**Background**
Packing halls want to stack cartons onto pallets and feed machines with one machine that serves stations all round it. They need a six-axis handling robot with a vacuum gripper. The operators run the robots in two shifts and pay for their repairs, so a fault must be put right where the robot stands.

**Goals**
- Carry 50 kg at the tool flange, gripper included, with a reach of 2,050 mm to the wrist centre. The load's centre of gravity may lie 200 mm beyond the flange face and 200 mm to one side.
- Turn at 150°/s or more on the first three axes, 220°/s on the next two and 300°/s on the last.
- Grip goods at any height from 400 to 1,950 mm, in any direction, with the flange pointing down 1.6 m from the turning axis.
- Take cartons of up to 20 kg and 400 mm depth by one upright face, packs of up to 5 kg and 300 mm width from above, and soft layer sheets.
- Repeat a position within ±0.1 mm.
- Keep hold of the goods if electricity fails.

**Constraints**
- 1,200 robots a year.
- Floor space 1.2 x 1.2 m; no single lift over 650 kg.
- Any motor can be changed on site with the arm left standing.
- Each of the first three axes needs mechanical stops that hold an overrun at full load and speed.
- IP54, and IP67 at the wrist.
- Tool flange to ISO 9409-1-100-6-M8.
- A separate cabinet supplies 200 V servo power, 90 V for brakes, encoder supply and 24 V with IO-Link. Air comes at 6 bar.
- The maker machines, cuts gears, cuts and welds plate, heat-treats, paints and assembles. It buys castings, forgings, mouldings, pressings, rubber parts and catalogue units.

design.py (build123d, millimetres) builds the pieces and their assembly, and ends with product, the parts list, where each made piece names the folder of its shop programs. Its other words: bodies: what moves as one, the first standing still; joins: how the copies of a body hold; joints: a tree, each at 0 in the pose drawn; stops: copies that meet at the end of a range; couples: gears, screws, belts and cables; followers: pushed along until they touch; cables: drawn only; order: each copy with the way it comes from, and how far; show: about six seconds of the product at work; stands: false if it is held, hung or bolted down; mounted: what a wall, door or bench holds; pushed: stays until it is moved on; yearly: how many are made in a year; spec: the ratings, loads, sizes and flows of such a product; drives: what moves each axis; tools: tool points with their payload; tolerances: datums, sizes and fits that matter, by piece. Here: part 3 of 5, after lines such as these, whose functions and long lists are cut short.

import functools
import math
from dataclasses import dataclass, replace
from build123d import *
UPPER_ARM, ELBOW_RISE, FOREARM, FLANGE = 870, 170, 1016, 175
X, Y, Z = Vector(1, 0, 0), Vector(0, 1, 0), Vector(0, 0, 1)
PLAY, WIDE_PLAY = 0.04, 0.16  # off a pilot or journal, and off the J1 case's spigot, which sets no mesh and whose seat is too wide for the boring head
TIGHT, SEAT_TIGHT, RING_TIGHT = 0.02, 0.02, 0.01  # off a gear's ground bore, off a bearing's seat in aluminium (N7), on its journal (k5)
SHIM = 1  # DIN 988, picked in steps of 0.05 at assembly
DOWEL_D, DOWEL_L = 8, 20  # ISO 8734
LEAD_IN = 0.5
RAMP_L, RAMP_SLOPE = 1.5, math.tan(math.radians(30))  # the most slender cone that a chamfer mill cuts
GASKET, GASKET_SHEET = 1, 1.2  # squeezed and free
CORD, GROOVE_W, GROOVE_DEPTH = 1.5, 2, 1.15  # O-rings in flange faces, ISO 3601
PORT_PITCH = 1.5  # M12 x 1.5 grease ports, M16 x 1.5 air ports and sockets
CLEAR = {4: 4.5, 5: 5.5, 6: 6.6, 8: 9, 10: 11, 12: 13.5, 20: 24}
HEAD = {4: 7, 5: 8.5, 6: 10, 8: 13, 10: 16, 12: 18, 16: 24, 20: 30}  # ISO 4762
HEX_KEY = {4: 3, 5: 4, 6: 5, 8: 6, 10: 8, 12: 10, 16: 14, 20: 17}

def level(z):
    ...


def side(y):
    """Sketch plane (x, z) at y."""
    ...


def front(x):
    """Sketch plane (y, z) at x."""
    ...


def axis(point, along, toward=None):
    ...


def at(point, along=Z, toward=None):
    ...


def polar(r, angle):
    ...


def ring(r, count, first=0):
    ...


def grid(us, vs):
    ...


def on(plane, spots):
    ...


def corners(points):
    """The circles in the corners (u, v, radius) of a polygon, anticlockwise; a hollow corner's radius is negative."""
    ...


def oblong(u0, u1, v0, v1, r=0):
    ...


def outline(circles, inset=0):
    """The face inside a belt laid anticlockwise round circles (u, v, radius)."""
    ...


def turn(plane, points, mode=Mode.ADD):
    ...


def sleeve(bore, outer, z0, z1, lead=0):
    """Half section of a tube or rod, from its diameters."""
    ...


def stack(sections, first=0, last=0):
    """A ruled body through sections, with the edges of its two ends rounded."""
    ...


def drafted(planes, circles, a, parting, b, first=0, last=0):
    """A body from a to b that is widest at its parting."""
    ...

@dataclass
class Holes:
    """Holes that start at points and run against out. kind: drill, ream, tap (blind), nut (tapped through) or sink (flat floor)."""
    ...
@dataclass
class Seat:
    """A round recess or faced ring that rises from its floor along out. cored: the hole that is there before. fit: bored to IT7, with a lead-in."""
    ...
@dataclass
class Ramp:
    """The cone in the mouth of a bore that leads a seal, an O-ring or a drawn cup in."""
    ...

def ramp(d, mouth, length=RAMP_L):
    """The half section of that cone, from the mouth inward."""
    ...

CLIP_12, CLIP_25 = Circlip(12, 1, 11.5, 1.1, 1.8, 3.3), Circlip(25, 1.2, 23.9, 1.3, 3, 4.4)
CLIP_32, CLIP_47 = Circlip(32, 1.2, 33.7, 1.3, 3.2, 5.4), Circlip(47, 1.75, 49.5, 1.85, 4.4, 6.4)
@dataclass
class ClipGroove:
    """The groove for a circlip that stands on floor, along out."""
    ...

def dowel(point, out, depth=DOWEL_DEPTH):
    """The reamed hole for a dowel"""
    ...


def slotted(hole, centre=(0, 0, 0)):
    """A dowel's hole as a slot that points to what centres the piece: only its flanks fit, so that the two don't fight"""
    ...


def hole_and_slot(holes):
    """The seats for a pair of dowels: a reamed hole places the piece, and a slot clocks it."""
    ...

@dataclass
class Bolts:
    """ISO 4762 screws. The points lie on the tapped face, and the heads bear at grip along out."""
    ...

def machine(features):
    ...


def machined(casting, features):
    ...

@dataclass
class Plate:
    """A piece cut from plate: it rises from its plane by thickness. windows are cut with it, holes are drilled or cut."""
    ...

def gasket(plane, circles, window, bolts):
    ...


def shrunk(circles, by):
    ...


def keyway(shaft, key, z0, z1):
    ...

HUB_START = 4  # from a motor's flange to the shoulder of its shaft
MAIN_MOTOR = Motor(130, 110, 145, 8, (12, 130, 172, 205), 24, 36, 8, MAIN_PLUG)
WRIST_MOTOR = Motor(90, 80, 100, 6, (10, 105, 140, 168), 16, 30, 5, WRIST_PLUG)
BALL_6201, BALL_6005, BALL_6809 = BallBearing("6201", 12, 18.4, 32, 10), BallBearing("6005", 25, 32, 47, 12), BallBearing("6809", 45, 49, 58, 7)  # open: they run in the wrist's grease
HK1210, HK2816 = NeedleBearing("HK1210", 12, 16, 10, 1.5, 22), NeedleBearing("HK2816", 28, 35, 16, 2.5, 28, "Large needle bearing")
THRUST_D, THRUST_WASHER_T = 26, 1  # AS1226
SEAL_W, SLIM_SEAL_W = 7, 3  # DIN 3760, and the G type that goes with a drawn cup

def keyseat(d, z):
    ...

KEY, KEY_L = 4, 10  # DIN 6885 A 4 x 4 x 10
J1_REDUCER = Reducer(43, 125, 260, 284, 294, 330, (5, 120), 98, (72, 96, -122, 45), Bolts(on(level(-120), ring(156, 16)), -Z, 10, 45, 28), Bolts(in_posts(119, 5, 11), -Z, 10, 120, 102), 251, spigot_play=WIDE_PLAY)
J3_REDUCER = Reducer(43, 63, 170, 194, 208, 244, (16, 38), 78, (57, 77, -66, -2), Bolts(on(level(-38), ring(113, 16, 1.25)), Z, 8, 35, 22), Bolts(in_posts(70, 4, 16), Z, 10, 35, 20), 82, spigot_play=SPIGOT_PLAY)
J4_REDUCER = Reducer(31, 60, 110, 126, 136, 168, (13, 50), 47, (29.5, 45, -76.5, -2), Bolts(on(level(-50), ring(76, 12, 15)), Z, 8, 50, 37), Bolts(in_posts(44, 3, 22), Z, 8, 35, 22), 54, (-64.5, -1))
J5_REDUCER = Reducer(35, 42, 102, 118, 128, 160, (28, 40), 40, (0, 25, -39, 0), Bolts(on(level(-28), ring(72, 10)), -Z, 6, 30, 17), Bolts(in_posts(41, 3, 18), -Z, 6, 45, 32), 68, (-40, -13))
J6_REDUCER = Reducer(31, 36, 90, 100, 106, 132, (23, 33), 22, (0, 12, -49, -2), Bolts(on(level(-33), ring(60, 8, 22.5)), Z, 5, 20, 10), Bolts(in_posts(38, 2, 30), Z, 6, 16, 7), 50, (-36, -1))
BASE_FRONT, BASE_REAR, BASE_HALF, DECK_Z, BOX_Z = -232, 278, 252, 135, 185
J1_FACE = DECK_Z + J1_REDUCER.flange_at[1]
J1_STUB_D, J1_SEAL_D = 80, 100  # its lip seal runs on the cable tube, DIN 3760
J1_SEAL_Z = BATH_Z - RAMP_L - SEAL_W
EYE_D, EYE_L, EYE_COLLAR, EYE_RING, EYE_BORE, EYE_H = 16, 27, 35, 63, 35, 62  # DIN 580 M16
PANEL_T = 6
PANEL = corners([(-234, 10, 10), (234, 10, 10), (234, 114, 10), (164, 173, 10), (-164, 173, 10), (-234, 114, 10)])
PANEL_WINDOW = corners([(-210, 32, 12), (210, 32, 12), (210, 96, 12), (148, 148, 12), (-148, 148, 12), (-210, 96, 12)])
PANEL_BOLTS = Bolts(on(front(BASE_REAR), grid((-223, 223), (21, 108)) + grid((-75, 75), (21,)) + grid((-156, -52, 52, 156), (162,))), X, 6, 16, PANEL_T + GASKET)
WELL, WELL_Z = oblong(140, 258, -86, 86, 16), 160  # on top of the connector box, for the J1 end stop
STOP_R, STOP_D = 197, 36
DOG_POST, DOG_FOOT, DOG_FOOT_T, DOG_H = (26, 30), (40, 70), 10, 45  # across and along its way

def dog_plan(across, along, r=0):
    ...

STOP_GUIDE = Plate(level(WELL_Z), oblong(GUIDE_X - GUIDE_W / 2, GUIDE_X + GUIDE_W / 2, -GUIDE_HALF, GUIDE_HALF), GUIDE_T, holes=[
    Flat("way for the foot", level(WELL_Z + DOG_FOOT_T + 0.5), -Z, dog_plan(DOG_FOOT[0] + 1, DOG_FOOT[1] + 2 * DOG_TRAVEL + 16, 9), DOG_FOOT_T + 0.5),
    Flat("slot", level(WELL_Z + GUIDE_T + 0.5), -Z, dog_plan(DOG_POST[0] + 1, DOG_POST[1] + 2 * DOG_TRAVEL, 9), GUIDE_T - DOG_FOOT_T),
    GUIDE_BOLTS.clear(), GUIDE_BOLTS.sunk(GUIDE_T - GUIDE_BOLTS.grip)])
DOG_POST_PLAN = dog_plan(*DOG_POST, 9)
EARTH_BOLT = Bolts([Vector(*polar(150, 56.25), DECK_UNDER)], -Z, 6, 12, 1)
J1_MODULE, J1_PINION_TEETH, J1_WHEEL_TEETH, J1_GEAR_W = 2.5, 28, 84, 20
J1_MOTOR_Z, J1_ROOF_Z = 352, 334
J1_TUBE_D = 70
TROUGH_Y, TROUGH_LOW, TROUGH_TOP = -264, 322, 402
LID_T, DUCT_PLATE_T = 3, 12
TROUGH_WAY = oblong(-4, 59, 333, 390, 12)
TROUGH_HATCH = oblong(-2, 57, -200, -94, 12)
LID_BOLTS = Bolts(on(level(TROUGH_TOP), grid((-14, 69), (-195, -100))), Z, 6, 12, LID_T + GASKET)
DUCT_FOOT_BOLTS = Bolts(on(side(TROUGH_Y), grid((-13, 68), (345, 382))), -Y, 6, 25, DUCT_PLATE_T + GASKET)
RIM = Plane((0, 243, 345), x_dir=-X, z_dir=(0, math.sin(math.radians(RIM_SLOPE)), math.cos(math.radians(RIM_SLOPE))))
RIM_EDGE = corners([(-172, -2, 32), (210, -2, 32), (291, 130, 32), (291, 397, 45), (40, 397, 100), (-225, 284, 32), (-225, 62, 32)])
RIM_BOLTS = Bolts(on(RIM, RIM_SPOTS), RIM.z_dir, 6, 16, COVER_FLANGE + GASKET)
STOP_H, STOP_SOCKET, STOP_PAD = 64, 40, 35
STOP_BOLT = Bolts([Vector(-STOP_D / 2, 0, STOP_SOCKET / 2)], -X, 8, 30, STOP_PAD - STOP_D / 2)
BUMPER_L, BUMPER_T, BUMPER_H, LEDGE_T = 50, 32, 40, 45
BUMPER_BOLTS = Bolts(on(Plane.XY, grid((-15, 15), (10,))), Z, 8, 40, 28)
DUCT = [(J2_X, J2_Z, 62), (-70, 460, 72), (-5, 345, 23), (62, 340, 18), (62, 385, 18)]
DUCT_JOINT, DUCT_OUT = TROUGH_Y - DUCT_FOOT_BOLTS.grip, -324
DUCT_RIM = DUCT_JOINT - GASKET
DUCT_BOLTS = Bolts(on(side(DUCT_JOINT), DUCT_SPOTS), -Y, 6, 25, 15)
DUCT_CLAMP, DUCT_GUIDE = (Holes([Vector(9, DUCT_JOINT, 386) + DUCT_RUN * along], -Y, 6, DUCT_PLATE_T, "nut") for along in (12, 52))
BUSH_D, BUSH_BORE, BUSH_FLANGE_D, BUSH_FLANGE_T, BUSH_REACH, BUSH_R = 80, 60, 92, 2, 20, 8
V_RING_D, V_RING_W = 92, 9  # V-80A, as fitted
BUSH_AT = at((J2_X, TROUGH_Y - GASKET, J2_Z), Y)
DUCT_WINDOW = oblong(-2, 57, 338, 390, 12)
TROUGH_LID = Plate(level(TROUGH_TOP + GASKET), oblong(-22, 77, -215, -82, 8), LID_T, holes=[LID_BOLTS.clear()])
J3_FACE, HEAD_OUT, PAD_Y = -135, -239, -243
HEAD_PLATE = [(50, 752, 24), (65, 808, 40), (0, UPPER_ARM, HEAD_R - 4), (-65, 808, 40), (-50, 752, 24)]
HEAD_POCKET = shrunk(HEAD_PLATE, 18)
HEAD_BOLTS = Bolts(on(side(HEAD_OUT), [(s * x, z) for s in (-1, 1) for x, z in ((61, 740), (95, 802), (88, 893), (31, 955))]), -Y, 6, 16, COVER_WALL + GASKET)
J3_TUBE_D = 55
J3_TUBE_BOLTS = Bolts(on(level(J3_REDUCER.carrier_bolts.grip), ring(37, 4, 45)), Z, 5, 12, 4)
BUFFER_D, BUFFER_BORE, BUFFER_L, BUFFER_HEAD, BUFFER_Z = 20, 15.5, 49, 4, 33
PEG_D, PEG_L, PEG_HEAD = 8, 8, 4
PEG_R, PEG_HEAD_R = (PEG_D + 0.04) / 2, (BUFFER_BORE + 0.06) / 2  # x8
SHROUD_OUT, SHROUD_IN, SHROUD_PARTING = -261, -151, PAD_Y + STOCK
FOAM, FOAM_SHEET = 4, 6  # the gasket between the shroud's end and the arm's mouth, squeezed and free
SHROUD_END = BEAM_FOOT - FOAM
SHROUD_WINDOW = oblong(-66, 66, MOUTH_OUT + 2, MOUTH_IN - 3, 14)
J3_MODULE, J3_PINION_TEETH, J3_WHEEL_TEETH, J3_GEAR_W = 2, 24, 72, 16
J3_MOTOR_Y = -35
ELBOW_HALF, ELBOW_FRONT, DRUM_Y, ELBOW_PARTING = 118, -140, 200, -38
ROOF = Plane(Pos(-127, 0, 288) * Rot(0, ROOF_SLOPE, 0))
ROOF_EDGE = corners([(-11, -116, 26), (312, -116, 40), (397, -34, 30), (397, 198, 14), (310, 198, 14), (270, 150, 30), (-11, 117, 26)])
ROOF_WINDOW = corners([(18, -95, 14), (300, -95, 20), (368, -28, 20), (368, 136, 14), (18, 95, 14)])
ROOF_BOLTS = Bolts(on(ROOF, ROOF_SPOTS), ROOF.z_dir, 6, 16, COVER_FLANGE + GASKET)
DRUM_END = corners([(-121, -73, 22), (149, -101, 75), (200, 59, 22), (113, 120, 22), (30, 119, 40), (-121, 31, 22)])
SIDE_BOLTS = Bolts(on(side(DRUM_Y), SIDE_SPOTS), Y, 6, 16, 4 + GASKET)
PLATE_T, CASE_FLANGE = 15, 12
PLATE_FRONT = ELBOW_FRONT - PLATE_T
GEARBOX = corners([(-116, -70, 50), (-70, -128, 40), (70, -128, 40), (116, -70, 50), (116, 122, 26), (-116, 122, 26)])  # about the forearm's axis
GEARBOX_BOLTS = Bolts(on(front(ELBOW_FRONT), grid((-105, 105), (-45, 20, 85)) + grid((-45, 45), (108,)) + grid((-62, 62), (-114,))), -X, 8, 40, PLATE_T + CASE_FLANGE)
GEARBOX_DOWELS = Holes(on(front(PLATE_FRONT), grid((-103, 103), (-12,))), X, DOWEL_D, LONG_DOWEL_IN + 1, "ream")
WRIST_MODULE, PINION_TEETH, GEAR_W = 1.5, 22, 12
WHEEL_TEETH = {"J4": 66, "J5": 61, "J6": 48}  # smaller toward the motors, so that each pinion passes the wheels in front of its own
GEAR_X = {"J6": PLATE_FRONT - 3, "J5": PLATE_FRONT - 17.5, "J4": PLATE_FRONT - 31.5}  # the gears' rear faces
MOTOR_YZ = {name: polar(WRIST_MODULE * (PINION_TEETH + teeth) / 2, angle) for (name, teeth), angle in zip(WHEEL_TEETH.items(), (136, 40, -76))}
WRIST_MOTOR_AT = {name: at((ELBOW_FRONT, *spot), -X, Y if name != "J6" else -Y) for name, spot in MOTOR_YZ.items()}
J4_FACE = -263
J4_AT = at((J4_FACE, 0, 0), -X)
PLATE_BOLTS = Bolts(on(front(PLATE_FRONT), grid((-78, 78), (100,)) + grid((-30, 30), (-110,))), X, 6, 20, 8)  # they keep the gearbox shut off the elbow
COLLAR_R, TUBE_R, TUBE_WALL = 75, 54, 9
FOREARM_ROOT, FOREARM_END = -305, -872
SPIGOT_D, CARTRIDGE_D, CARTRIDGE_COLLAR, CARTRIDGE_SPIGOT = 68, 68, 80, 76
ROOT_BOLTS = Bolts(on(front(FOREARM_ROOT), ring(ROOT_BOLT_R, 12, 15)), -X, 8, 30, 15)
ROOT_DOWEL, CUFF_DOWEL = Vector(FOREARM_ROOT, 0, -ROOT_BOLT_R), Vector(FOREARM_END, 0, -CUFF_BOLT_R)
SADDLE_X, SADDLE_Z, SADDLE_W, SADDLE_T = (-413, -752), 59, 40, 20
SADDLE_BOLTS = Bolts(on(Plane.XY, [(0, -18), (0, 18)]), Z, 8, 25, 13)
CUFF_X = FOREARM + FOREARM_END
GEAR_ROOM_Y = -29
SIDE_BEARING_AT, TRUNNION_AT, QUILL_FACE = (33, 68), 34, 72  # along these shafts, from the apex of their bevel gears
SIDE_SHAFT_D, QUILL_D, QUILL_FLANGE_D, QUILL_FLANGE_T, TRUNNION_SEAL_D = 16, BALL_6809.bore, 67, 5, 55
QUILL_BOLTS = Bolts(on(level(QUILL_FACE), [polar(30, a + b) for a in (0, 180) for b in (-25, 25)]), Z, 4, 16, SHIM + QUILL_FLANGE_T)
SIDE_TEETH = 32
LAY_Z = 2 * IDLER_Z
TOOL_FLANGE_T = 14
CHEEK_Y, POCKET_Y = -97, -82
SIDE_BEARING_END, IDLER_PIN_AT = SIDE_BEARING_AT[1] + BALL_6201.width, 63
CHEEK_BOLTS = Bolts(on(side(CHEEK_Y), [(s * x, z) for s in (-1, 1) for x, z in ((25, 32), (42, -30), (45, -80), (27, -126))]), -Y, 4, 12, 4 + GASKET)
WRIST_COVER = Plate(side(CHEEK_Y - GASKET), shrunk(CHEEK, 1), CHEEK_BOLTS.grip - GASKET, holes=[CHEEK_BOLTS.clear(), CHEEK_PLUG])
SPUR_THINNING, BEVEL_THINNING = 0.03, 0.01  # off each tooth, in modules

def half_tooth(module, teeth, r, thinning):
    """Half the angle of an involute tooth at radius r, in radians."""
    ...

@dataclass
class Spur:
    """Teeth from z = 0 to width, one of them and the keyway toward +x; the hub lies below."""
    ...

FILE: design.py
@dataclass
class Bevel:
    """A straight mitre gear: the apex is the origin, the gear lies toward +z, one tooth and the keyway toward +x."""
    module: float
    teeth: int
    face: float
    shaft: float
    hub: tuple  # diameter, from, to
    bearing_at: float = 0  # of a 6201 ahead of the bore

    @property
    def cone(self):
        return self.module * self.teeth / math.sqrt(2)

    @property
    def toe(self):
        return 1 - self.face / self.cone

    def spot(self, share, height):
        """Radius and z at a share of the cone distance and a height over the pitch cone."""
        return share * (self.cone + height) / math.sqrt(2), share * (self.cone - height) / math.sqrt(2)

    @property
    def gap(self):
        """The corners of a tooth space about +x, at the heel, from tip to tip; its flanks run to the apex."""
        flank = []
        for height in (-1.25, -0.7, -0.35, 0, 0.35, 0.7, 1.15):
            r, z = self.spot(1, height * self.module)
            angle = math.pi / self.teeth - math.sqrt(2) * half_tooth(self.module, self.teeth * math.sqrt(2), self.cone + height * self.module, BEVEL_THINNING)
            ray = Vector(r * math.cos(angle), r * math.sin(angle), z)
            flank.append(ray * (self.cone * math.sqrt(2) / (ray.X + ray.Z)))
        return [Vector(p.X, -p.Y, p.Z) for p in reversed(flank)] + flank

    @property
    def blank(self):
        (hub, z0, z1), r, heel = self.hub, (self.shaft - TIGHT) / 2, self.spot(1, -1.7 * self.module)
        toe, nose = self.spot(self.toe, self.module)
        outside, front_face = [(toe + 0.3, nose + 0.3), self.spot(1, self.module), heel], [(toe - 0.3, nose + 0.3), (toe + nose - z0, z0)]
        bore = lambda floor: [(r + LEAD_IN, floor), (r, floor + LEAD_IN), (r, z1 - LEAD_IN), (r + LEAD_IN, z1)]
        if not self.bearing_at:
            return Round(outside + [(hub / 2, heel[1]), (hub / 2, z1)], front_face + bore(z0))
        seat, floor = BALL_6201.outside / 2, self.bearing_at + BALL_6201.width
        return Round(outside + [(seat + 4, heel[1]), (seat + 4, floor + 1), (hub / 2, floor + 3), (hub / 2, z1)], front_face + [(seat, z0), (seat, floor)] + bore(floor),
                     clip=ClipGroove(CLIP_32, Z * (self.bearing_at - CLIP_32.t), Z))

    def make(self):
        space = Solid.make_loft([Wire.make_polygon([p * share for p in self.gap]) for share in (self.toe - 0.03, 1.05)], ruled=True)
        with BuildPart() as gear:
            add(self.blank.make())
            with PolarLocations(0, self.teeth, 180 / self.teeth):
                add(space, mode=Mode.SUBTRACT)
            keyway(self.shaft, KEY, 0, 60)
        return gear.part


@dataclass
class Round:
    """A turned piece: its outside and its bore as (radius, z), both with z rising."""
    outside: list
    inside: list
    holes: tuple = ()
    groove: tuple = ()  # an O-ring's: the diameter that it seals in, and the z of its middle
    clip: ClipGroove = None  # in the bore

    def make(self):
        with BuildPart() as piece:
            turn(Plane.XY, self.outside + self.inside[::-1])
            if self.groove:
                d, z = self.groove
                turn(Plane.XY, sleeve(d - 2 * GROOVE_DEPTH, d, z - GROOVE_W / 2, z + GROOVE_W / 2), Mode.SUBTRACT)
            machine([*self.holes, *filter(None, [self.clip])])
        return piece.part


@dataclass
class Shaft:
    """A ground shaft along z, measured from the apex of its bevel gear, with a keyseat at each of keys."""
    d: float
    bore: float
    z0: float
    z1: float
    keys: tuple
    clips: tuple  # where its circlips stand
    land: tuple = ()  # a wider length: diameter, from, to
    climb: float = 0  # the length of the cone on which a seal's lip climbs to the land, clear of the keyseat and the groove
    nose: float = 0  # the length of the cone at z1
    inside: tuple = ()  # a tube's bore as (radius, z)
    holes: tuple = ()

    @property
    def clip(self):
        return CLIP_25 if self.bore else CLIP_12

    @property
    def keyseats(self):
        return [keyseat(self.d, z) for z in self.keys]

    @property
    def tip(self):
        r = self.d / 2
        return [(r, self.z1 - self.nose), (r - self.nose * RAMP_SLOPE, self.z1)] if self.nose else [(r, self.z1 - SHAFT_LEAD), (r - SHAFT_LEAD, self.z1)]

    def make(self):
        r = self.d / 2
        with BuildPart() as shaft:
            turn(Plane.XY, [(0, self.z0), (r - SHAFT_LEAD, self.z0), (r, self.z0 + SHAFT_LEAD), *self.tip, (0, self.z1)])
            if self.land:
                turn(Plane.XY, sleeve(0, *self.land, SHAFT_LEAD))
            if self.climb:
                d, start, end = self.land
                turn(Plane.XY, [(0, end - 1), (d / 2, end - 1), (d / 2, end), (r, end + self.climb), (0, end + self.climb)])
            if self.inside:
                turn(Plane.XY, [(0, self.z0), *self.inside, (0, self.z1)], Mode.SUBTRACT)
            machine([*self.keyseats, *self.holes, *[ClipGroove(self.clip, Z * z, Z) for z in self.clips]])
        return shaft.part


SHAFT_LEAD = 0.3
J1_PINION_WASHER, PINION_WASHER = (Plate(Plane.XY, [(0, 0, d / 2)], t, [[(0, 0, CLEAR[motor.centre_hole.d] / 2)]]) for motor, d, t in ((MAIN_MOTOR, 34, 4), (WRIST_MOTOR, 21, 3)))
J1_WHEEL_Z = J1_FACE + J1_REDUCER.input[3] - 2
J3_WHEEL_Y = J3_FACE - J3_REDUCER.input[2] - 2
J1_WHEEL = Spur(J1_MODULE, J1_WHEEL_TEETH, J1_GEAR_W, J1_REDUCER.input[0], reducer=J1_REDUCER)
J3_WHEEL = Spur(J3_MODULE, J3_WHEEL_TEETH, J3_GEAR_W, J3_REDUCER.input[0], reducer=J3_REDUCER)
J1_PINION = Spur(J1_MODULE, J1_PINION_TEETH, J1_GEAR_W, MAIN_MOTOR.shaft, MAIN_MOTOR.key, (44, J1_MOTOR_Z - J1_WHEEL_Z - J1_GEAR_W - HUB_START), washer=J1_PINION_WASHER)
J3_PINION = Spur(J3_MODULE, J3_PINION_TEETH, J3_GEAR_W, MAIN_MOTOR.shaft, MAIN_MOTOR.key, (40, J3_MOTOR_Y - J3_WHEEL_Y - J3_GEAR_W - HUB_START))
J4_PINION, J5_PINION, J6_PINION = (Spur(WRIST_MODULE, PINION_TEETH, GEAR_W, WRIST_MOTOR.shaft, WRIST_MOTOR.key, (27, ELBOW_FRONT - GEAR_X[name] - HUB_START), washer=washer)
                                   for name, washer in (("J4", PINION_WASHER), ("J5", PINION_WASHER), ("J6", None)))
J4_WHEEL, J5_WHEEL, J6_WHEEL = (Spur(WRIST_MODULE, teeth, GEAR_W, shaft, KEY) for teeth, shaft in zip(WHEEL_TEETH.values(), (J4_REDUCER.input[1], 25, 12)))
SIDE_GEAR = Spur(WRIST_MODULE, SIDE_TEETH, GEAR_W, 12, KEY)
END_PLAY = 0.05
IDLER_GEAR = Spur(WRIST_MODULE, SIDE_TEETH, GEAR_W - 0.5, HK1210.seat, lip=1)
LARGE_BEVEL = Bevel(2.5, 24, 8, 25, (36, 27, 54), 30)
SMALL_BEVEL = Bevel(2.5, 16, 7, 12, (24, 17, 28))
WHEEL_AT = {name: FOREARM + x - GEAR_W for name, x in GEAR_X.items()}  # from the wrist centre
# A motor's pinion slides over its key to the shaft's shoulder, and a screw holds it, so that no press loads the motor's bearings, brake or coder.
# Each other keyed gear is pressed home on a shoulder, a spacer or a circlip; nothing is set by how far it is pressed.
# The J5 shaft is held at its 6005, and the J6 shaft at a 6201 in the J5 shaft's bevel gear. Both float in needles at the rear, so that their growth moves no mesh.
J5_BEARING_AT = LARGE_BEVEL.hub[2] + SHIM
J5_BEARING_END, J6_BEARING_END = J5_BEARING_AT + BALL_6005.width, LARGE_BEVEL.bearing_at + BALL_6201.width
J5_SHAFT_ENDS, J5_SHAFT_BORE, J5_LAND_END = (J6_BEARING_END + 2, WHEEL_AT["J6"] - CLIP_12.t - 1), 14, WHEEL_AT["J5"] - 5.5
J5_NEEDLES_AT = (74, J5_LAND_END - 2 - HK1210.width)  # clear of the gears' press fits
SLIM_SEAL_D, SLIM_SEAL_AT = 18, J5_SHAFT_ENDS[1] - LEAD_IN - SLIM_SEAL_W
CUP_RAMP = 1


def cup_seat(mouth, start, way):
    """A tube's bore from its mouth inward: the cup drops in freely as far as its seat, and lands on a shoulder."""
    lead, floor = ramp(HK1210.seat, start - way * CUP_RAMP, way * CUP_RAMP), start + way * HK1210.width
    return [(lead[0][0], mouth), *lead, (HK1210.seat / 2, floor), (J5_SHAFT_BORE / 2, floor)]


J5_SHAFT = Shaft(25 + RING_TIGHT, J5_SHAFT_BORE, *J5_SHAFT_ENDS, (J5_SHAFT_ENDS[0] + 1, WHEEL_AT["J5"] + 0.5), (WHEEL_AT["J5"] - CLIP_25.t,), (HK2816.bore, J5_BEARING_END, J5_LAND_END), climb=4, nose=1,
                 inside=cup_seat(J5_SHAFT_ENDS[0], J5_NEEDLES_AT[0], 1)
                 + [*ramp(SLIM_SEAL_D, J5_SHAFT_ENDS[1], -LEAD_IN), (SLIM_SEAL_D / 2, SLIM_SEAL_AT), *cup_seat(SLIM_SEAL_AT, J5_NEEDLES_AT[1] + HK1210.width, -1)][::-1])
J6_SHAFT_ENDS = (16, FOREARM + PLATE_FRONT + CUP_RAMP + HK1210.width + 1)
J6_SHAFT = Shaft(12, 0, *J6_SHAFT_ENDS, (17.5, WHEEL_AT["J6"] + 1), (J6_BEARING_END, WHEEL_AT["J6"] - CLIP_12.t, WHEEL_AT["J6"] + GEAR_W), nose=2,
                 holes=[Holes([Z * z], out, 4, 8, "tap") for z, out in zip(J6_SHAFT_ENDS, (-Z, Z))])  # a stud in these draws each gear on, so that no bearing takes that force
RING_SPACER_L = SIDE_BEARING_AT[0] - SMALL_BEVEL.hub[2]
SIDE_GEAR_AT = SIDE_BEARING_END + RING_SPACER_L
SIDE_SHAFT = Shaft(12 + RING_TIGHT, 0, 16, -CHEEK_Y, (17.5, SIDE_GEAR_AT + 1), (SIDE_GEAR_AT + GEAR_W,), (SIDE_SHAFT_D, SIDE_BEARING_AT[0] + BALL_6201.width, SIDE_BEARING_AT[1]))
IDLER_GEAR_AT = THRUST_WASHER_T + END_PLAY - POCKET_Y
IDLER_WASHERS_AT = (-POCKET_Y, IDLER_GEAR_AT + IDLER_GEAR.width + END_PLAY)
IDLER_PIN = Shaft(12, 0, IDLER_PIN_AT, GASKET / 2 - CHEEK_Y, (), (IDLER_WASHERS_AT[1] + THRUST_WASHER_T,), (12.03, IDLER_PIN_AT, -POCKET_Y))

# ---------------------------------------------------------------- turned pieces
J1_TUBE_BOLTS = Bolts(on(level(1 - J1_REDUCER.length), ring(58, 3)), -Z, 6, 12, 4)
J1_TUBE_END, J3_TUBE_END = J1_ROOF_Z - J1_FACE, J3_FACE - J3_MOTOR_Y + 0.5


TUBE_NOSE_L, TUBE_NOSE_SLOPE = 4, math.tan(math.radians(20))  # the cone that opens a seal's lip
J1_STUB_END = J1_SEAL_Z - J1_FACE - 8


def cable_tube(d, wall, flange, back, face, end, seal, holes, stub=0):
    r, bore, way = (d - PLAY) / 2, d / 2 - wall, math.copysign(1, end - face)
    outside = [(flange, back), (flange, face), (r, face), (r, end - way * TUBE_NOSE_L), (r - TUBE_NOSE_L * TUBE_NOSE_SLOPE, end)]
    inside = [(bore + 4, back), (bore, back, 3), (bore, end - way), (bore + 1, end)]
    if stub:
        outside = [(stub / 2 - 6 * TUBE_NOSE_SLOPE, J1_STUB_END), (stub / 2, J1_STUB_END + 6), (stub / 2, back)] + outside
        inside[:2] = [(bore + 6, J1_STUB_END), (bore, J1_STUB_END, 5)]
    return Round(outside[::int(way)], inside[::int(way)], [holes.clear()], (d, seal))


J1_TUBE = cable_tube(J1_TUBE_D, 4, 66, -3 - J1_REDUCER.length, 1 - J1_REDUCER.length, J1_TUBE_END, J1_TUBE_END - 7, J1_TUBE_BOLTS, J1_STUB_D - PLAY)
J3_TUBE = cable_tube(J3_TUBE_D, 3.5, 44, J3_REDUCER.carrier_bolts.grip + 4, J3_REDUCER.carrier_bolts.grip, J3_TUBE_END, 10, J3_TUBE_BOLTS)
BUSH_TIGHT = 0.08  # acetal in aluminium
DUCT_BUSH = Round([(BUSH_D / 2 - LEAD_IN, -DUCT_PLATE_T), ((BUSH_D + BUSH_TIGHT) / 2, 1 - DUCT_PLATE_T), ((BUSH_D + BUSH_TIGHT) / 2, 0), (BUSH_FLANGE_D / 2, 0), (BUSH_FLANGE_D / 2, BUSH_FLANGE_T),
                   (BUSH_D / 2, BUSH_FLANGE_T), (BUSH_D / 2, BUSH_REACH - 1), (BUSH_D / 2 - LEAD_IN, BUSH_REACH)],
                  [(BUSH_D / 2 - 1, -DUCT_PLATE_T), (BUSH_BORE / 2, -DUCT_PLATE_T, BUSH_R), (BUSH_BORE / 2, BUSH_REACH, BUSH_R), (BUSH_D / 2 - 1, BUSH_REACH)])
J3_BUFFER = Round([(BUFFER_D / 2 - 1.5, -BUFFER_L), (BUFFER_D / 2, 1.5 - BUFFER_L), (BUFFER_D / 2, 0)], [(0, -BUFFER_L), (0, BUFFER_HEAD - BUFFER_L), (BUFFER_BORE / 2, BUFFER_HEAD - BUFFER_L), (BUFFER_BORE / 2, 0)])
BUFFER_PEG = Round([(PEG_D / 2 - LEAD_IN, -PEG_L), (PEG_R, LEAD_IN - PEG_L), (PEG_R, 0), (PEG_HEAD_R, 0), (PEG_HEAD_R, PEG_HEAD - LEAD_IN), (BUFFER_BORE / 2 - LEAD_IN, PEG_HEAD)],
                   [(0, -PEG_L), (0, PEG_HEAD)])
COLLAR_L = J4_FACE - FOREARM_ROOT
J5_SEAL_D, J5_THROAT_R = 40, HK2816.bore / 2 + 0.5  # a funnel in the collar leads the J5 shaft's end to the middle of its seal
COLLAR_SEAL_END = RAMP_L + SEAL_W
COLLAR = Round([(COLLAR_R - 1, -2), (COLLAR_R, -1), (COLLAR_R, COLLAR_L), ((SPIGOT_D - PLAY) / 2, COLLAR_L), ((SPIGOT_D - PLAY) / 2, COLLAR_L + 4.5), (SPIGOT_D / 2 - 0.52, COLLAR_L + 5)],
               [(J4_REDUCER.carrier / 2, -2), (J4_REDUCER.carrier / 2, 0), *ramp(J5_SEAL_D, 0), (J5_SEAL_D / 2, COLLAR_SEAL_END), (J5_THROAT_R, COLLAR_SEAL_END), (J5_THROAT_R, 16), (SPIGOT_D / 2 - 3, COLLAR_L + 5)],
               [J4_REDUCER.carrier_bolts.clear(), J4_REDUCER.carrier_bolts.sunk(COLLAR_L - J4_REDUCER.carrier_bolts.grip), ROOT_BOLTS.moved(J4_AT.inverse()).tapped(),
                dowel(ROOT_DOWEL, -X).moved(J4_AT.inverse()), slotted(dowel(J4_REDUCER.dowel, -Z))])
CARTRIDGE_NOSE, CARTRIDGE_SEAL_END, CARTRIDGE_SEAT_R = J5_BEARING_AT - 6, J5_BEARING_END + 3 + SEAL_W, (BALL_6005.outside - SEAT_TIGHT) / 2
CARTRIDGE = Round([(CARTRIDGE_D / 2 - 1.02, CARTRIDGE_NOSE), ((CARTRIDGE_D - PLAY) / 2, CARTRIDGE_NOSE + 1), ((CARTRIDGE_D - PLAY) / 2, CUFF_X - 6), ((CARTRIDGE_COLLAR - PLAY) / 2, CUFF_X - 6),
                   ((CARTRIDGE_COLLAR - PLAY) / 2, CUFF_X), (CARTRIDGE_SPIGOT / 2 + TIGHT, CUFF_X), (CARTRIDGE_SPIGOT / 2 + TIGHT, CUFF_X + 5), (CARTRIDGE_SPIGOT / 2 + TIGHT - LEAD_IN, CUFF_X + 5 + LEAD_IN)],
                  [(CARTRIDGE_SEAT_R + LEAD_IN, CARTRIDGE_NOSE), (CARTRIDGE_SEAT_R, CARTRIDGE_NOSE + LEAD_IN), (CARTRIDGE_SEAT_R, J5_BEARING_END), *ramp(J5_SEAL_D, J5_BEARING_END), (J5_SEAL_D / 2, CARTRIDGE_SEAL_END),
                   (16, CARTRIDGE_SEAL_END), (16, CARTRIDGE_SEAL_END + 4), (27, CARTRIDGE_SEAL_END + 14), (27, CUFF_X + 5 + LEAD_IN)],
                  groove=(CARTRIDGE_D, CUFF_X - 16), clip=ClipGroove(CLIP_47, Z * (J5_BEARING_AT - CLIP_47.t), Z))
QUILL_R, QUILL_SEAT_R, QUILL_NOSE, QUILL_END = (QUILL_D - PLAY / 2) / 2, BALL_6201.outside / 2, -GEAR_ROOM_Y, SIDE_BEARING_END + 3
QUILL = Round([(QUILL_R - 5 * TUBE_NOSE_SLOPE, QUILL_NOSE), (QUILL_R, QUILL_NOSE + 5), (QUILL_R, QUILL_FACE + SHIM), (QUILL_FLANGE_D / 2, QUILL_FACE + SHIM),
               (QUILL_FLANGE_D / 2, QUILL_FACE + QUILL_BOLTS.grip), (QUILL_D / 2, QUILL_FACE + QUILL_BOLTS.grip), (QUILL_D / 2 - 3, QUILL_END)],
              [(QUILL_SEAT_R + LEAD_IN, QUILL_NOSE), (QUILL_SEAT_R, QUILL_NOSE + LEAD_IN), (QUILL_SEAT_R, SIDE_BEARING_END), (QUILL_SEAT_R - 2.5, SIDE_BEARING_END), (QUILL_SEAT_R - 2.5, QUILL_END)],
              [QUILL_BOLTS.clear()], (QUILL_D, 60), ClipGroove(CLIP_32, Z * (SIDE_BEARING_AT[0] - CLIP_32.t), Z))
J1_STOP = Round(sleeve(0, STOP_D - PLAY, -STOP_H, STOP_SOCKET, 1)[1:-1], [(0, -STOP_H), (0, STOP_SOCKET)], [STOP_BOLT.tapped()])
LAY_SPACER, RING_SPACER = (Round([(outer / 2, 0), (outer / 2, length)], [(bore / 2, 0), (bore / 2, length)])
                           for bore, outer, length in ((26, 31.9, SIDE_SHAFT.land[2] - SIDE_SHAFT.land[1]), (12.1, 18, RING_SPACER_L)))
CAP_FACE, CAP_T = -J5_REDUCER.flange_at[1], 12
J5_CAP = Round([(J5_REDUCER.flange / 2 - 1.5, CAP_FACE - CAP_T), (J5_REDUCER.flange / 2, CAP_FACE - CAP_T + 1.5), (J5_REDUCER.flange / 2, CAP_FACE)],
               [(0, CAP_FACE - CAP_T), (0, CAP_FACE - 4), (J5_REDUCER.body / 2, CAP_FACE - 4), (J5_REDUCER.body / 2, CAP_FACE - LEAD_IN), (J5_REDUCER.body / 2 + LEAD_IN, CAP_FACE)],
               [J5_REDUCER.case_bolts.clear(), J5_REDUCER.case_bolts.sunk(7), Holes([(0, 45, CAP_FACE - CAP_T)], -Z, 12, 8, "nut", PORT_PITCH)])
TOOL_BOLTS = Bolts(on(level(TOOL_FLANGE_T), ring(50, 6)), Z, 8, 20, 10)  # ISO 9409-1-100-6-M8, with its 125 h8 rim, 63 H7 recess and 8 H7 dowel hole
TOOL_DOWEL = polar(50, 90)
TOOL_FLANGE = Round([(62, -2), (62.5, -1.5), (62.5, TOOL_FLANGE_T - 1), (61.5, TOOL_FLANGE_T)], [(J6_REDUCER.carrier / 2, -2), (J6_REDUCER.carrier / 2, 0), (12, 0), (12, 8), (31.5, 8), (31.5, TOOL_FLANGE_T)],
                    [J6_REDUCER.carrier_bolts.clear(), J6_REDUCER.carrier_bolts.sunk(7), TOOL_BOLTS.tapped(TOOL_FLANGE_T + 2), Holes([(*TOOL_DOWEL, TOOL_FLANGE_T)], Z, DOWEL_D, TOOL_FLANGE_T + 2, "ream"),
                     slotted(dowel(J6_REDUCER.dowel + Z * TOOL_FLANGE_T, Z, TOOL_FLANGE_T + 0.5))])

MOTOR_PLATE = Plate(front(PLATE_FRONT), shrunk(GEARBOX, 0.5), PLATE_T, holes=[
    *[Seat("motor pilot", (ELBOW_FRONT - 4, *spot), X, WRIST_MOTOR.pilot, 4, 0, True) for spot in MOTOR_YZ.values()],
    *[Seat("pinion hole", (PLATE_FRONT - 0.5, *spot), X, 38, PLATE_T - 3.5) for spot in MOTOR_YZ.values()],
    Seat("needle seat", (PLATE_FRONT + CUP_RAMP + HK1210.width, 0, 0), -X, HK1210.light_seat, CUP_RAMP + HK1210.width, 0, True, 0, "R6"), Ramp("needle seat", (PLATE_FRONT, 0, 0), -X, HK1210.light_seat, CUP_RAMP),
    Seat("room for the shaft's end", (J6_SHAFT.z1 + 1 - FOREARM, 0, 0), -X, 13, 2),
    *hole_and_slot(replace(GEARBOX_DOWELS, depth=PLATE_T + 0.5).moved(Pos(PLATE_T, 0, 0))), PLATE_BOLTS.clear(), PLATE_BOLTS.sunk(PLATE_T - PLATE_BOLTS.grip), GEARBOX_BOLTS.clear(), *[WRIST_MOTOR.bolts.moved(place).tapped(PLATE_T) for place in WRIST_MOTOR_AT.values()]])

# ---------------------------------------------------------------- connector plate and gaskets
PANEL_OUT = BASE_REAR + GASKET + PANEL_T
SOCKET_YZ, BATTERY_YZ, FILTER_YZ = (121, 88), (-10, 88), (-150, 118)
MODULE_W, MODULE_L = 14.6, 34.5
MODULES = [(2, 1, 6)] * 2 + [(3, 1, 4)] * 2 + [(3, 2, 2.5)] * 2 + [(6, 2, 1.6)] * 4  # columns, rows and diameter of the pins for 70, 40, 16 and 10 A
MODULE_SPOTS = [(u, v) for v, u in grid([MODULE_W * row for row in range(-2, 3)], (-18, 18))]
AIR_PORTS = Holes(on(front(PANEL_OUT), [(-186, 52), (-150, 52), (186, 52), FILTER_YZ]), X, 16, PANEL_T, "nut", PORT_PITCH)
SOCKET_BOLTS = Bolts(on(Plane.XY, grid((-33, 33), (-48, 48))), Z, 4, 12, 6)
BATTERY_BOLTS = Bolts(on(Plane.XY, grid((-70, 70), (-36, 36))), Z, 4, 12, 6)
SOCKET_AT, BATTERY_AT = (at((PANEL_OUT, *spot), X) for spot in (SOCKET_YZ, BATTERY_YZ))
CONNECTOR_PLATE = Plate(front(BASE_REAR + GASKET), PANEL, PANEL_T, [oblong(SOCKET_YZ[0] - 39, SOCKET_YZ[0] + 39, SOCKET_YZ[1] - 40, SOCKET_YZ[1] + 40, 4), [(*BATTERY_YZ, 8)]],
                        [PANEL_BOLTS.clear(), AIR_PORTS, SOCKET_BOLTS.moved(SOCKET_AT).tapped(PANEL_T), BATTERY_BOLTS.moved(BATTERY_AT).tapped(PANEL_T)])
PANEL_GASKET = gasket(front(BASE_REAR), PANEL, PANEL_WINDOW, PANEL_BOLTS)
RIM_GASKET = gasket(RIM, shrunk(RIM_EDGE, 1), shrunk(RIM_EDGE, 22), RIM_BOLTS)
ARM_GASKET = gasket(side(HEAD_OUT), HEAD_PLATE, HEAD_POCKET, HEAD_BOLTS)
ROOF_GASKET = gasket(ROOF, shrunk(ROOF_EDGE, 1), ROOF_WINDOW, ROOF_BOLTS)
SIDE_GASKET = gasket(side(DRUM_Y + GASKET), shrunk(DRUM_END, 1), shrunk(DRUM_END, 20), SIDE_BOLTS)
WRIST_GASKET = gasket(side(CHEEK_Y), WRIST_COVER.circles, [(0, z, QUILL_FLANGE_D / 2 + 0.5) for z in (0, LAY_Z)], CHEEK_BOLTS)
LID_GASKET = gasket(level(TROUGH_TOP), TROUGH_LID.circles, TROUGH_HATCH, LID_BOLTS)
TROUGH_GASKET = gasket(side(TROUGH_Y), oblong(-24, 79, TROUGH_LOW + 1, TROUGH_TOP - 1, 16), TROUGH_WAY, DUCT_FOOT_BOLTS)
DUCT_GASKET = replace(gasket(side(DUCT_JOINT), DUCT, DUCT_WINDOW, DUCT_BOLTS), holes=[
    DUCT_BOLTS.clear(), *[Holes([Vector(p.X, DUCT_RIM - 1, p.Z) for p in points], -Y, d, 3) for points, d in ((DUCT_FOOT_BOLTS.points + DUCT_CLAMP.points + DUCT_GUIDE.points, 11), ([BUSH_AT.position], BUSH_D))]])
SHROUD_GASKET = Plate(level(SHROUD_END), oblong(-76, 76, SHROUD_PARTING, SHROUD_IN - 1, 12), FOAM_SHEET, [shrunk(SHROUD_WINDOW, 2)])  # it stands in over the edges of both castings

# ---------------------------------------------------------------- valve carrier on the forearm
CARRIER_Y, CARRIER_T, POST_L, RAIL_T = 72, 4, 88, 8
POST_X, POST_Z, POST = (-377, -890), 57, (16, 20)
RAIL_Y = CARRIER_Y + CARRIER_T + POST_L
SADDLE_END_BOLTS = Bolts(on(side(CARRIER_Y), grid((-10, 10), (SADDLE_T / 2,))), Y, 6, 16, CARRIER_T)
POST_BOLTS = [Bolts([Vector(0, 0, z)], way, 6, length, grip) for z, way, length, grip in ((0, -Z, 16, CARRIER_T), (POST_L, Z, 20, RAIL_T))]
POST_AT = [at((x, CARRIER_Y + CARRIER_T, POST_Z), Y) for x in POST_X]
VALVE_AT = at((-555, CARRIER_Y + CARRIER_T, 18), Y)
VALVE_BOLTS = Bolts(on(Plane.XY, grid((-84, 84), (-32, 32))), Z, 4, 10, 6)
VALVE_PORTS = Holes(on(side(-42), grid(range(50, -51, -20), (18, 32))), -Y, 8, 6)
SADDLE = Plate(Plane.XY, oblong(-SADDLE_W / 2, SADDLE_W / 2, -SADDLE_W, CARRIER_Y), SADDLE_T, holes=[SADDLE_BOLTS.clear(), SADDLE_BOLTS.sunk(7), SADDLE_END_BOLTS.tapped()])
VALVE_PLATE = Plate(side(CARRIER_Y + CARRIER_T), corners([(-905, 20, 5), (-800, -50, 20), (-365, -50, 5), (-365, 79, 5), (-905, 79, 5)]), CARRIER_T,
                    holes=[*[SADDLE_END_BOLTS.moved(Pos(x, 0, SADDLE_Z)).clear() for x in SADDLE_X], *[POST_BOLTS[0].moved(place).clear() for place in POST_AT], VALVE_BOLTS.moved(VALVE_AT).tapped(CARRIER_T)])
HOSE_POST = Plate(Plane.XY, oblong(-POST[0] / 2, POST[0] / 2, -POST[1] / 2, POST[1] / 2), POST_L, holes=[bolts.tapped() for bolts in POST_BOLTS])
RAIL_CLAMPS, SLEEVE_CLAMPS = (Holes(on(side(RAIL_Y + RAIL_T), grid(xs, (POST_Z,))), Y, 6, RAIL_T, "nut") for xs in ((-392, -470), (-620, -860)))
HOSE_RAIL = Plate(side(RAIL_Y + RAIL_T), oblong(POST_X[1] - 12, POST_X[0] + 12, POST_Z - 17, POST_Z + 17, 4), RAIL_T, holes=[RAIL_CLAMPS, SLEEVE_CLAMPS, *[POST_BOLTS[1].moved(place).clear() for place in POST_AT]])

# ---------------------------------------------------------------- gripper, from the flange's face
FRAME_T, FRAME_HALF, FRAME_LOW, FRAME_NOSE, FRAME_TAIL = 10, 68, -170, -312, 150
FRAME_MID = FRAME_HALF - FRAME_T / 2
FLANGE_ON_TOOL = at((0, 0, TOOL_FLANGE_T), -Z)
ROOF_PLATE_BOLTS = Bolts(on(level(-FRAME_T), grid((-FRAME_MID, FRAME_MID), (-220, -90, 120))), Z, 5, 20, FRAME_T)
SOLE_BOLTS = Bolts(on(level(FRAME_LOW), grid((-FRAME_MID, FRAME_MID), (-125, -35))), -Z, 5, 20, FRAME_T)
NOSE_BOLTS = Bolts(on(side(FRAME_NOSE), grid((-FRAME_MID, FRAME_MID), (-38, -114))), -Y, 5, 20, FRAME_T)
TAIL_BOLTS = Bolts(on(side(FRAME_TAIL), grid((-FRAME_MID, FRAME_MID), (-30, -150))), Y, 5, 20, FRAME_T)
OVAL_CUPS = Holes(on(side(FRAME_NOSE - FRAME_T), grid((-77, 77), (0, -76, -152))), -Y, 10, FRAME_T, "nut")
ROUND_CUPS = Holes(on(level(FRAME_LOW - FRAME_T), [(-28, -105), (28, -60)]), -Z, 10, FRAME_T, "nut")
SLEEVE_Y, SLEEVE_Z = 45, -55  # the sleeve's clamp stands toward the tail, so that J6 winds it about as far each way
GRIPPER_CLAMP = Holes([(FRAME_T - FRAME_HALF, SLEEVE_Y, SLEEVE_Z)], X, 6, FRAME_T, "nut")
EJECTOR_AT = [at((-FRAME_HALF, -85, z), -X, Y) for z in (-36, -86, -136)]
EJECTOR_BOLTS = Bolts(on(Plane.XY, [(-30, -17), (30, 17)]), Z, 4, 12, 4)
TOP_EJECTOR_AT, SOLE_EJECTOR_AT = (Pos(2 * FRAME_MID, 0, 0) * spot for spot in EJECTOR_AT[:2])  # inside the frame, for the far top cup and for the bellows cups alone
JUNCTION_AT = at((-FRAME_HALF, 95, -90), -X, Z)
JUNCTION_BOLTS = Bolts(on(Plane.XY, grid((-68, 68), (0,))), Z, 4, 12, 4)
MANIFOLD_AT = at((0, FRAME_TAIL + FRAME_T, -45), Y)
MANIFOLD_BOLTS = Bolts(on(Plane.XY, grid((-48, 48), (0,))), Z, 4, 12, 4)
PICKER_AT = at((0, FRAME_TAIL + FRAME_T, -315), Y)
PICKER_BOLTS = Bolts(on(Plane.XY, grid((-30, 30), (0,))), Z, 4, 12, 4)


def one_side(bolts, x):
    """The frame's screws in the side plate on x's side."""
    return replace(bolts, points=[p for p in bolts.points if p.X * x > 0])


GRIPPER_TOP = Plate(level(-FRAME_T), oblong(-FRAME_HALF, FRAME_HALF, -240, FRAME_TAIL, 3), FRAME_T, [[(0, -112, 17)]],
                    [ROOF_PLATE_BOLTS.clear(), TOOL_BOLTS.moved(FLANGE_ON_TOOL).clear(), Holes([(TOOL_DOWEL[0], -TOOL_DOWEL[1], 0)], Z, 8, FRAME_T, "ream")])
GRIPPER_SIDE = Plate(front(-FRAME_HALF), corners([(FRAME_NOSE, -126), (-240, FRAME_LOW), (FRAME_TAIL, FRAME_LOW), (FRAME_TAIL, -FRAME_T), (-240, -FRAME_T), (FRAME_NOSE, -26)]), FRAME_T, [oblong(-288, -246, -122, -40, 10), [(15, -90, 20)]],
                     [*[one_side(bolts, -1).tapped() for bolts in (ROOF_PLATE_BOLTS, SOLE_BOLTS, NOSE_BOLTS, TAIL_BOLTS)], *[EJECTOR_BOLTS.moved(place).tapped(FRAME_T) for place in EJECTOR_AT], JUNCTION_BOLTS.moved(JUNCTION_AT).tapped(FRAME_T), GRIPPER_CLAMP])
GRIPPER_SOLE = Plate(level(FRAME_LOW - FRAME_T), oblong(-FRAME_HALF, FRAME_HALF, -140, -20, 3), FRAME_T, holes=[SOLE_BOLTS.clear(), ROUND_CUPS])
CUP_PLATE = Plate(side(FRAME_NOSE), oblong(-126, 126, -176, 24, 12), FRAME_T, holes=[NOSE_BOLTS.clear(), OVAL_CUPS])
GRIPPER_TAIL = Plate(side(FRAME_TAIL + FRAME_T), corners([(-38, -345, 6), (38, -345, 6), (38, -240, 20), (70, -170, 20), (70, 0, 3), (-70, 0, 3), (-70, -170, 20), (-38, -240, 20)]), FRAME_T,
                     holes=[TAIL_BOLTS.clear(), MANIFOLD_BOLTS.moved(MANIFOLD_AT).tapped(FRAME_T), PICKER_BOLTS.moved(PICKER_AT).tapped(FRAME_T)])


def make_j1_wheel():
    return J1_WHEEL.make()


def make_j3_wheel():
    return J3_WHEEL.make()


def make_j1_pinion():
    return J1_PINION.make()


def make_j3_pinion():
    return J3_PINION.make()


def make_j4_pinion():
    return J4_PINION.make()


def make_j5_pinion():
    return J5_PINION.make()


def make_j6_pinion():
    return J6_PINION.make()


def make_j4_wheel():
    return J4_WHEEL.make()


def make_j5_wheel():
    return J5_WHEEL.make()


def make_j6_wheel():
    return J6_WHEEL.make()


def make_side_gear():
    return SIDE_GEAR.make()


def make_idler_gear():
    return IDLER_GEAR.make()


def make_large_bevel():
    return LARGE_BEVEL.make()


def make_small_bevel():
    return SMALL_BEVEL.make()


def make_j5_shaft():
    return J5_SHAFT.make()


def make_j6_shaft():
    return J6_SHAFT.make()


def make_side_shaft():
    return SIDE_SHAFT.make()


def make_j1_tube():
    return J1_TUBE.make()


def make_j3_tube():
    return J3_TUBE.make()


def make_collar():
    return COLLAR.make()


def make_cartridge():
    return CARTRIDGE.make()


def make_quill():
    return QUILL.make()


def make_duct_bush():
    return DUCT_BUSH.make()


def make_j3_buffer():
    return J3_BUFFER.make()


def make_buffer_peg():
    return BUFFER_PEG.make()


def make_lay_spacer():
    return LAY_SPACER.make()


def make_ring_spacer():
    return RING_SPACER.make()


def make_idler_pin():
    return IDLER_PIN.make()


def make_j1_pinion_washer():
    return J1_PINION_WASHER.make()


def make_pinion_washer():
    return PINION_WASHER.make()


def make_j5_cap():
    return J5_CAP.make()


def make_tool_flange():
    return TOOL_FLANGE.make()


def make_motor_plate():
    return MOTOR_PLATE.make()


def make_connector_plate():
    return CONNECTOR_PLATE.make()


def make_panel_gasket():
    return PANEL_GASKET.make()


def make_rim_gasket():
    return RIM_GASKET.make()


def make_arm_gasket():
    return ARM_GASKET.make()


def make_roof_gasket():
    return ROOF_GASKET.make()


def make_side_gasket():
    return SIDE_GASKET.make()


def make_wrist_gasket():
    return WRIST_GASKET.make()


def make_lid_gasket():
    return LID_GASKET.make()


def make_trough_gasket():
    return TROUGH_GASKET.make()


def make_duct_gasket():
    return DUCT_GASKET.make()


def make_shroud_gasket():
    return SHROUD_GASKET.make()


def make_stop_guide():
    return STOP_GUIDE.make()


def make_stop_dog():
    with BuildPart() as dog:
        extrude(level(WELL_Z) * outline(dog_plan(*DOG_FOOT)), DOG_FOOT_T, Z)
        extrude(level(WELL_Z) * outline(DOG_POST_PLAN), DOG_H, Z)
    return dog.part


def make_saddle():
    return SADDLE.make()


def make_valve_plate():
    return VALVE_PLATE.make()


def make_hose_post():
    return HOSE_POST.make()


def make_hose_rail():
    return HOSE_RAIL.make()


def make_gripper_top():
    return GRIPPER_TOP.make()


def make_gripper_side():
    return GRIPPER_SIDE.make()


def make_gripper_sole():
    return GRIPPER_SOLE.make()


def make_cup_plate():
    return CUP_PLATE.make()


def make_gripper_tail():
    return GRIPPER_TAIL.make()


# ---------------------------------------------------------------- bought parts
def make_screw(d, length):
    with BuildPart() as screw:
        turn(Plane.XY, [(0, -length), (d / 2 - 0.6, -length), (d / 2, 0.6 - length), (d / 2, 0), (HEAD[d] / 2, 0), (HEAD[d] / 2, 0.9 * d), (HEAD[d] / 2 - 0.09 * d, d), (0, d)])
        with BuildSketch(level(d)):
            RegularPolygon(HEX_KEY[d] / 2, 6, major_radius=False)
        extrude(amount=-0.55 * d, mode=Mode.SUBTRACT)
    return screw.part


def make_ring(bore, outer, width, lead=0.3):
    with BuildPart() as piece:
        turn(Plane.XY, sleeve(bore, outer, 0, width, lead))
    return piece.part


def make_o_ring(bore):
    with BuildPart() as seal:
        Torus((bore + CORD) / 2, CORD / 2)
    return seal.part


def make_cable_clamp(bore, height):
    with BuildPart() as clamp:
        turn(Plane.XY, [(0, -8), (3, -8), (3, 0), (5, 0), (5, height), (0, height)])
        turn(axis((0, 0, height), X), sleeve(0, bore + 4, -7, 7, LEAD_IN))
        turn(axis((0, 0, height), X), sleeve(0, bore, -7, 7), Mode.SUBTRACT)
    return clamp.part

def make_shaft_seal(d, outer, width=SEAL_W):
    section = [(0.3, 0), (1, 0), (1, 1), (0.75, 1), (0.75, 0.3), (0.45, 0.3), (0.45, 0.95), (0.3, 0.95), (0, 0.7), (0.28, 0.3)]
    with BuildPart() as seal:
        turn(Plane.XY, [((d + (outer - d) * across) / 2, width * along) for across, along in section])
    return seal.part


def make_v_ring():
    r, rim, lip = BUSH_D / 2, V_RING_D / 2, V_RING_W + 0.2
    with BuildPart() as seal:
        turn(Plane.XY, [(r - 0.1, 0), (rim - 1, 0), (rim, 5.5), (r + 2, 5.5), (rim, lip - 0.8), (rim - 0.5, lip), (r - 0.1, 6)])
    return seal.part


def make_key():
    with BuildPart() as key:
        with BuildSketch():
            SlotOverall(KEY_L, KEY)
        extrude(amount=KEY)
        chamfer(key.faces().sort_by(Axis.Z)[0].edges() + key.faces().sort_by(Axis.Z)[-1].edges(), 0.2)
    return key.part


def make_eye_bolt():
    r, collar = EYE_D / 2, EYE_COLLAR / 2
    with BuildPart() as eye:
        turn(Plane.XY, [(0, -EYE_L), (r - 1, -EYE_L), (r, 1 - EYE_L), (r, 0), (collar, 0), (collar, 5), (10, 12), (0, 12)])
        with Locations(at((0, 0, EYE_H - EYE_RING / 2), Y)):
            Torus((EYE_RING + EYE_BORE) / 4, (EYE_RING - EYE_BORE) / 4)
    return eye.part


def make_grease_plug():  # DIN 906 M12 x 1.5
    with BuildPart() as plug:
        turn(Plane.XY, sleeve(0, 12, -8, 2, LEAD_IN))
        with BuildSketch(level(2)):
            RegularPolygon(3, 6, major_radius=False)
        extrude(amount=-6, mode=Mode.SUBTRACT)
    return plug.part


def fitting(thread, length, bore, flats, body):
    """A threaded fitting: its hexagon stands on z = 0 and body is the half section above it."""
    with BuildPart() as piece:
        with BuildSketch():
            RegularPolygon(flats / 2, 6, major_radius=False)
        extrude(amount=6)
        turn(Plane.XY, [(0, -length), (thread / 2, -length), (thread / 2, 3), *body, (0, body[-1][1])])
        Hole(bore / 2)
    return piece.part


SET_SCREW_L = 5


def make_set_screw():
    with BuildPart() as screw:
        turn(Plane.XY, sleeve(0, 5, -SET_SCREW_L, 0, LEAD_IN))
        with BuildSketch():
            RegularPolygon(1.25, 6, major_radius=False)
        extrude(amount=-2.5, mode=Mode.SUBTRACT)
    return screw.part


def make_lock_nut():
    with BuildPart() as nut:
        with BuildSketch():
            RegularPolygon(12, 6, major_radius=False)
        extrude(amount=14.8)
        turn(Plane.XY, sleeve(16, 28, 0, 14.8, 1.5), Mode.INTERSECT)
    return nut.part


def make_earth_lug():
    with BuildPart() as lug:
        extrude(outline([(0, 0, 6), (10, 0, 3.5)]), EARTH_BOLT.grip, Z)
        Hole(3.2)
        turn(axis((10, 0, 0), Z), sleeve(4.4, 6, 0, 12))
    return lug.part


COLLET_END, TUBE_STOP, FILTER_FITTING_L = 22, 8, 14  # behind and before a bulkhead fitting's hexagon


def bulkhead(body, mouth, depth):
    """A fitting that takes an 8 mm tube in a collet behind the wall; mouth and depth are those of its port in front."""
    with BuildPart() as piece:
        add(fitting(16, 8, 6, 21, body))
        turn(Plane.XY, [(4.05, -TUBE_STOP), (6.9, -TUBE_STOP), (6.9, 3 - COLLET_END), (5, 3 - COLLET_END), (5, 1.5 - COLLET_END), (6.9, 1.5 - COLLET_END), (6.9, -COLLET_END), (4.05, -COLLET_END)])
        turn(level(body[-1][1]), sleeve(0, mouth, -depth, 0), Mode.SUBTRACT)
    return piece.part


def make_air_fitting():
    return bulkhead([(9.5, 3), (9.5, 20), (8, 20), (8, 23), (10, 23), (10, 25)], 10.2, 25 - TUBE_STOP)


FILTER_PORT = Holes([(0, 0, FILTER_FITTING_L)], Z, 16, 9, "tap", PORT_PITCH)


def make_filter_fitting():
    return bulkhead([(10.2, 3), (10.2, FILTER_FITTING_L)], FILTER_PORT.d, FILTER_PORT.depth)


def make_tool_socket():
    return fitting(16, 8, 6, 24, [(13, 3), (13, 14), (14.5, 14), (14.5, 30, 2)])


def make_air_filter():
    with BuildPart() as unit:
        add(fitting(16, 8, 8, 21, [(9, 3), (9, 48)]))
        add(drafted(side, oblong(-36, 36, 42, 136, 22), -20, 40, 84, 16, 20))
    return unit.part


def make_oval_cup():
    with BuildPart() as cup:
        add(stack([level(z) * outline([(-30, 0, r), (30, 0, r)]) for z, r in ((0, 14), (10, 14), (14, 18), (17, 15), (26, 21))]))
        add(stack([level(z) * outline([(-30, 0, r), (30, 0, r)]) for z, r in ((18, 10), (26, 19))]), mode=Mode.SUBTRACT)
        turn(Plane.XY, sleeve(0, 10, -16, 0))
        Hole(3)
    return cup.part


def make_bellows_cup():
    with BuildPart() as cup:
        turn(Plane.XY, [(3, -14), (5, -14), (5, 0), (9, 0), (9, 32), (22, 40), (14, 47), (24, 54), (16, 60), (27, 68), (24, 68), (3, 56)])
    return cup.part


def housed(bolts, foot, blocks):
    """A unit on a screwed foot (x, y); blocks are (x0, x1, y0, y1, z0, z1, radius)."""
    with BuildPart() as unit:
        with BuildSketch():
            RectangleRounded(*foot, 3)
        extrude(amount=bolts.grip)
        for x0, x1, y0, y1, z0, z1, r in blocks:
            extrude(level(z0) * outline(oblong(x0, x1, y0, y1, r)), z1 - z0, Z)
        machine([bolts.clear()])
    return unit.part


def make_main_socket():
    with BuildPart() as socket:
        add(housed(SOCKET_BOLTS, (86, 108), [(-41, 41, -42, 42, 0, 36, 6), (-38, 38, -39, 39, -8, 0, 4), *[(-47, 47, y - 4, y + 4, 20, 48, 3) for y in (-32, 32)]]))
        extrude(level(14) * outline(oblong(-37, 37, -38, 38, 2)), 40, Z, mode=Mode.SUBTRACT)
        for spot, (columns, rows, pin) in zip(MODULE_SPOTS, MODULES):
            with Locations((*spot, 14)):
                Box(MODULE_L, MODULE_W - 0.4, 8)
                with GridLocations(MODULE_L / columns, MODULE_W / rows, columns, rows):
                    Cylinder(pin / 2, 28)
    return socket.part


def make_battery_box():
    return housed(BATTERY_BOLTS, (152, 86), [(-62, 62, -38, 38, 0, 34, 8), (-56, 56, -32, 32, 34, 38, 6)])


def make_valve_unit():
    return machined(housed(VALVE_BOLTS, (180, 84), [(-76, 76, -42, 42, 0, 42, 4), (-74, 74, -40, 40, 42, 44, 3), (-76, 76, -42, 42, 44, 62, 4)]), [VALVE_PORTS])


def make_ejector():
    with BuildPart() as ejector:
        add(housed(EJECTOR_BOLTS, (90, 44), [(-45, 45, -12, 12, 0, 36, 4)]))
        turn(axis((0, 0, 20), -X), sleeve(0, 10, 36, 45), Mode.SUBTRACT)
    return ejector.part


def make_vacuum_filter():
    return fitting(10, 8, 6, 14, [(5, 6), (5, 40), (12, 44), (12, 92), (6, 96), (6, 104)])


def make_junction_box():
    return housed(JUNCTION_BOLTS, (148, 56), [(-62, 62, -28, 28, 0, 34, 5), *[(x - 7, x + 7, y - 7, y + 7, 34, 46, 6) for x, y in grid((-45, -15, 15, 45), (-13, 13))]])


def make_manifold():
    return housed(MANIFOLD_BOLTS, (108, 70), [(-42, 42, -35, 35, 0, 24, 3), *[(x - 8, x + 8, -66, 26, 24, 52, 2) for x in (-30, -10, 10, 30)]])


def make_picker():
    return housed(PICKER_BOLTS, (72, 56), [(-24, 24, -28, 34, 0, 56, 5), *[(x - 4, x + 4, 30, 105, 42, 50, 2) for x in (-18, 18)]])


def make_bumper():
    return Plate(Plane.XY, oblong(-BUMPER_L / 2, BUMPER_L / 2, 0, BUMPER_T, 4), BUMPER_H, holes=[BUMPER_BOLTS.clear(), BUMPER_BOLTS.sunk(BUMPER_H - BUMPER_BOLTS.grip)]).make()


# ---------------------------------------------------------------- pieces and their places
PIECES, PLACES, BODIES, JOINS, JOINTS, COUPLES = {}, {}, {"base": []}, [], [], []
YELLOW, GREY, DARK_GREY, BLACK = "#e8c410 paint", "#676c70 paint", "#38393c paint", "#17161a paint"


def made(material, finish, *names):
    for name in names:
        PIECES[name] = {"folder": name.lower().replace(" ", "_"), "material": material, "finish": finish}


def bought(name, what, finish, grams=0, material="steel", threads=()):
    PIECES[name] = {"bought": what, "finish": finish, **({"material": material, "grams": grams} if grams else {}), **({"threads": list(threads)} if threads else {})}
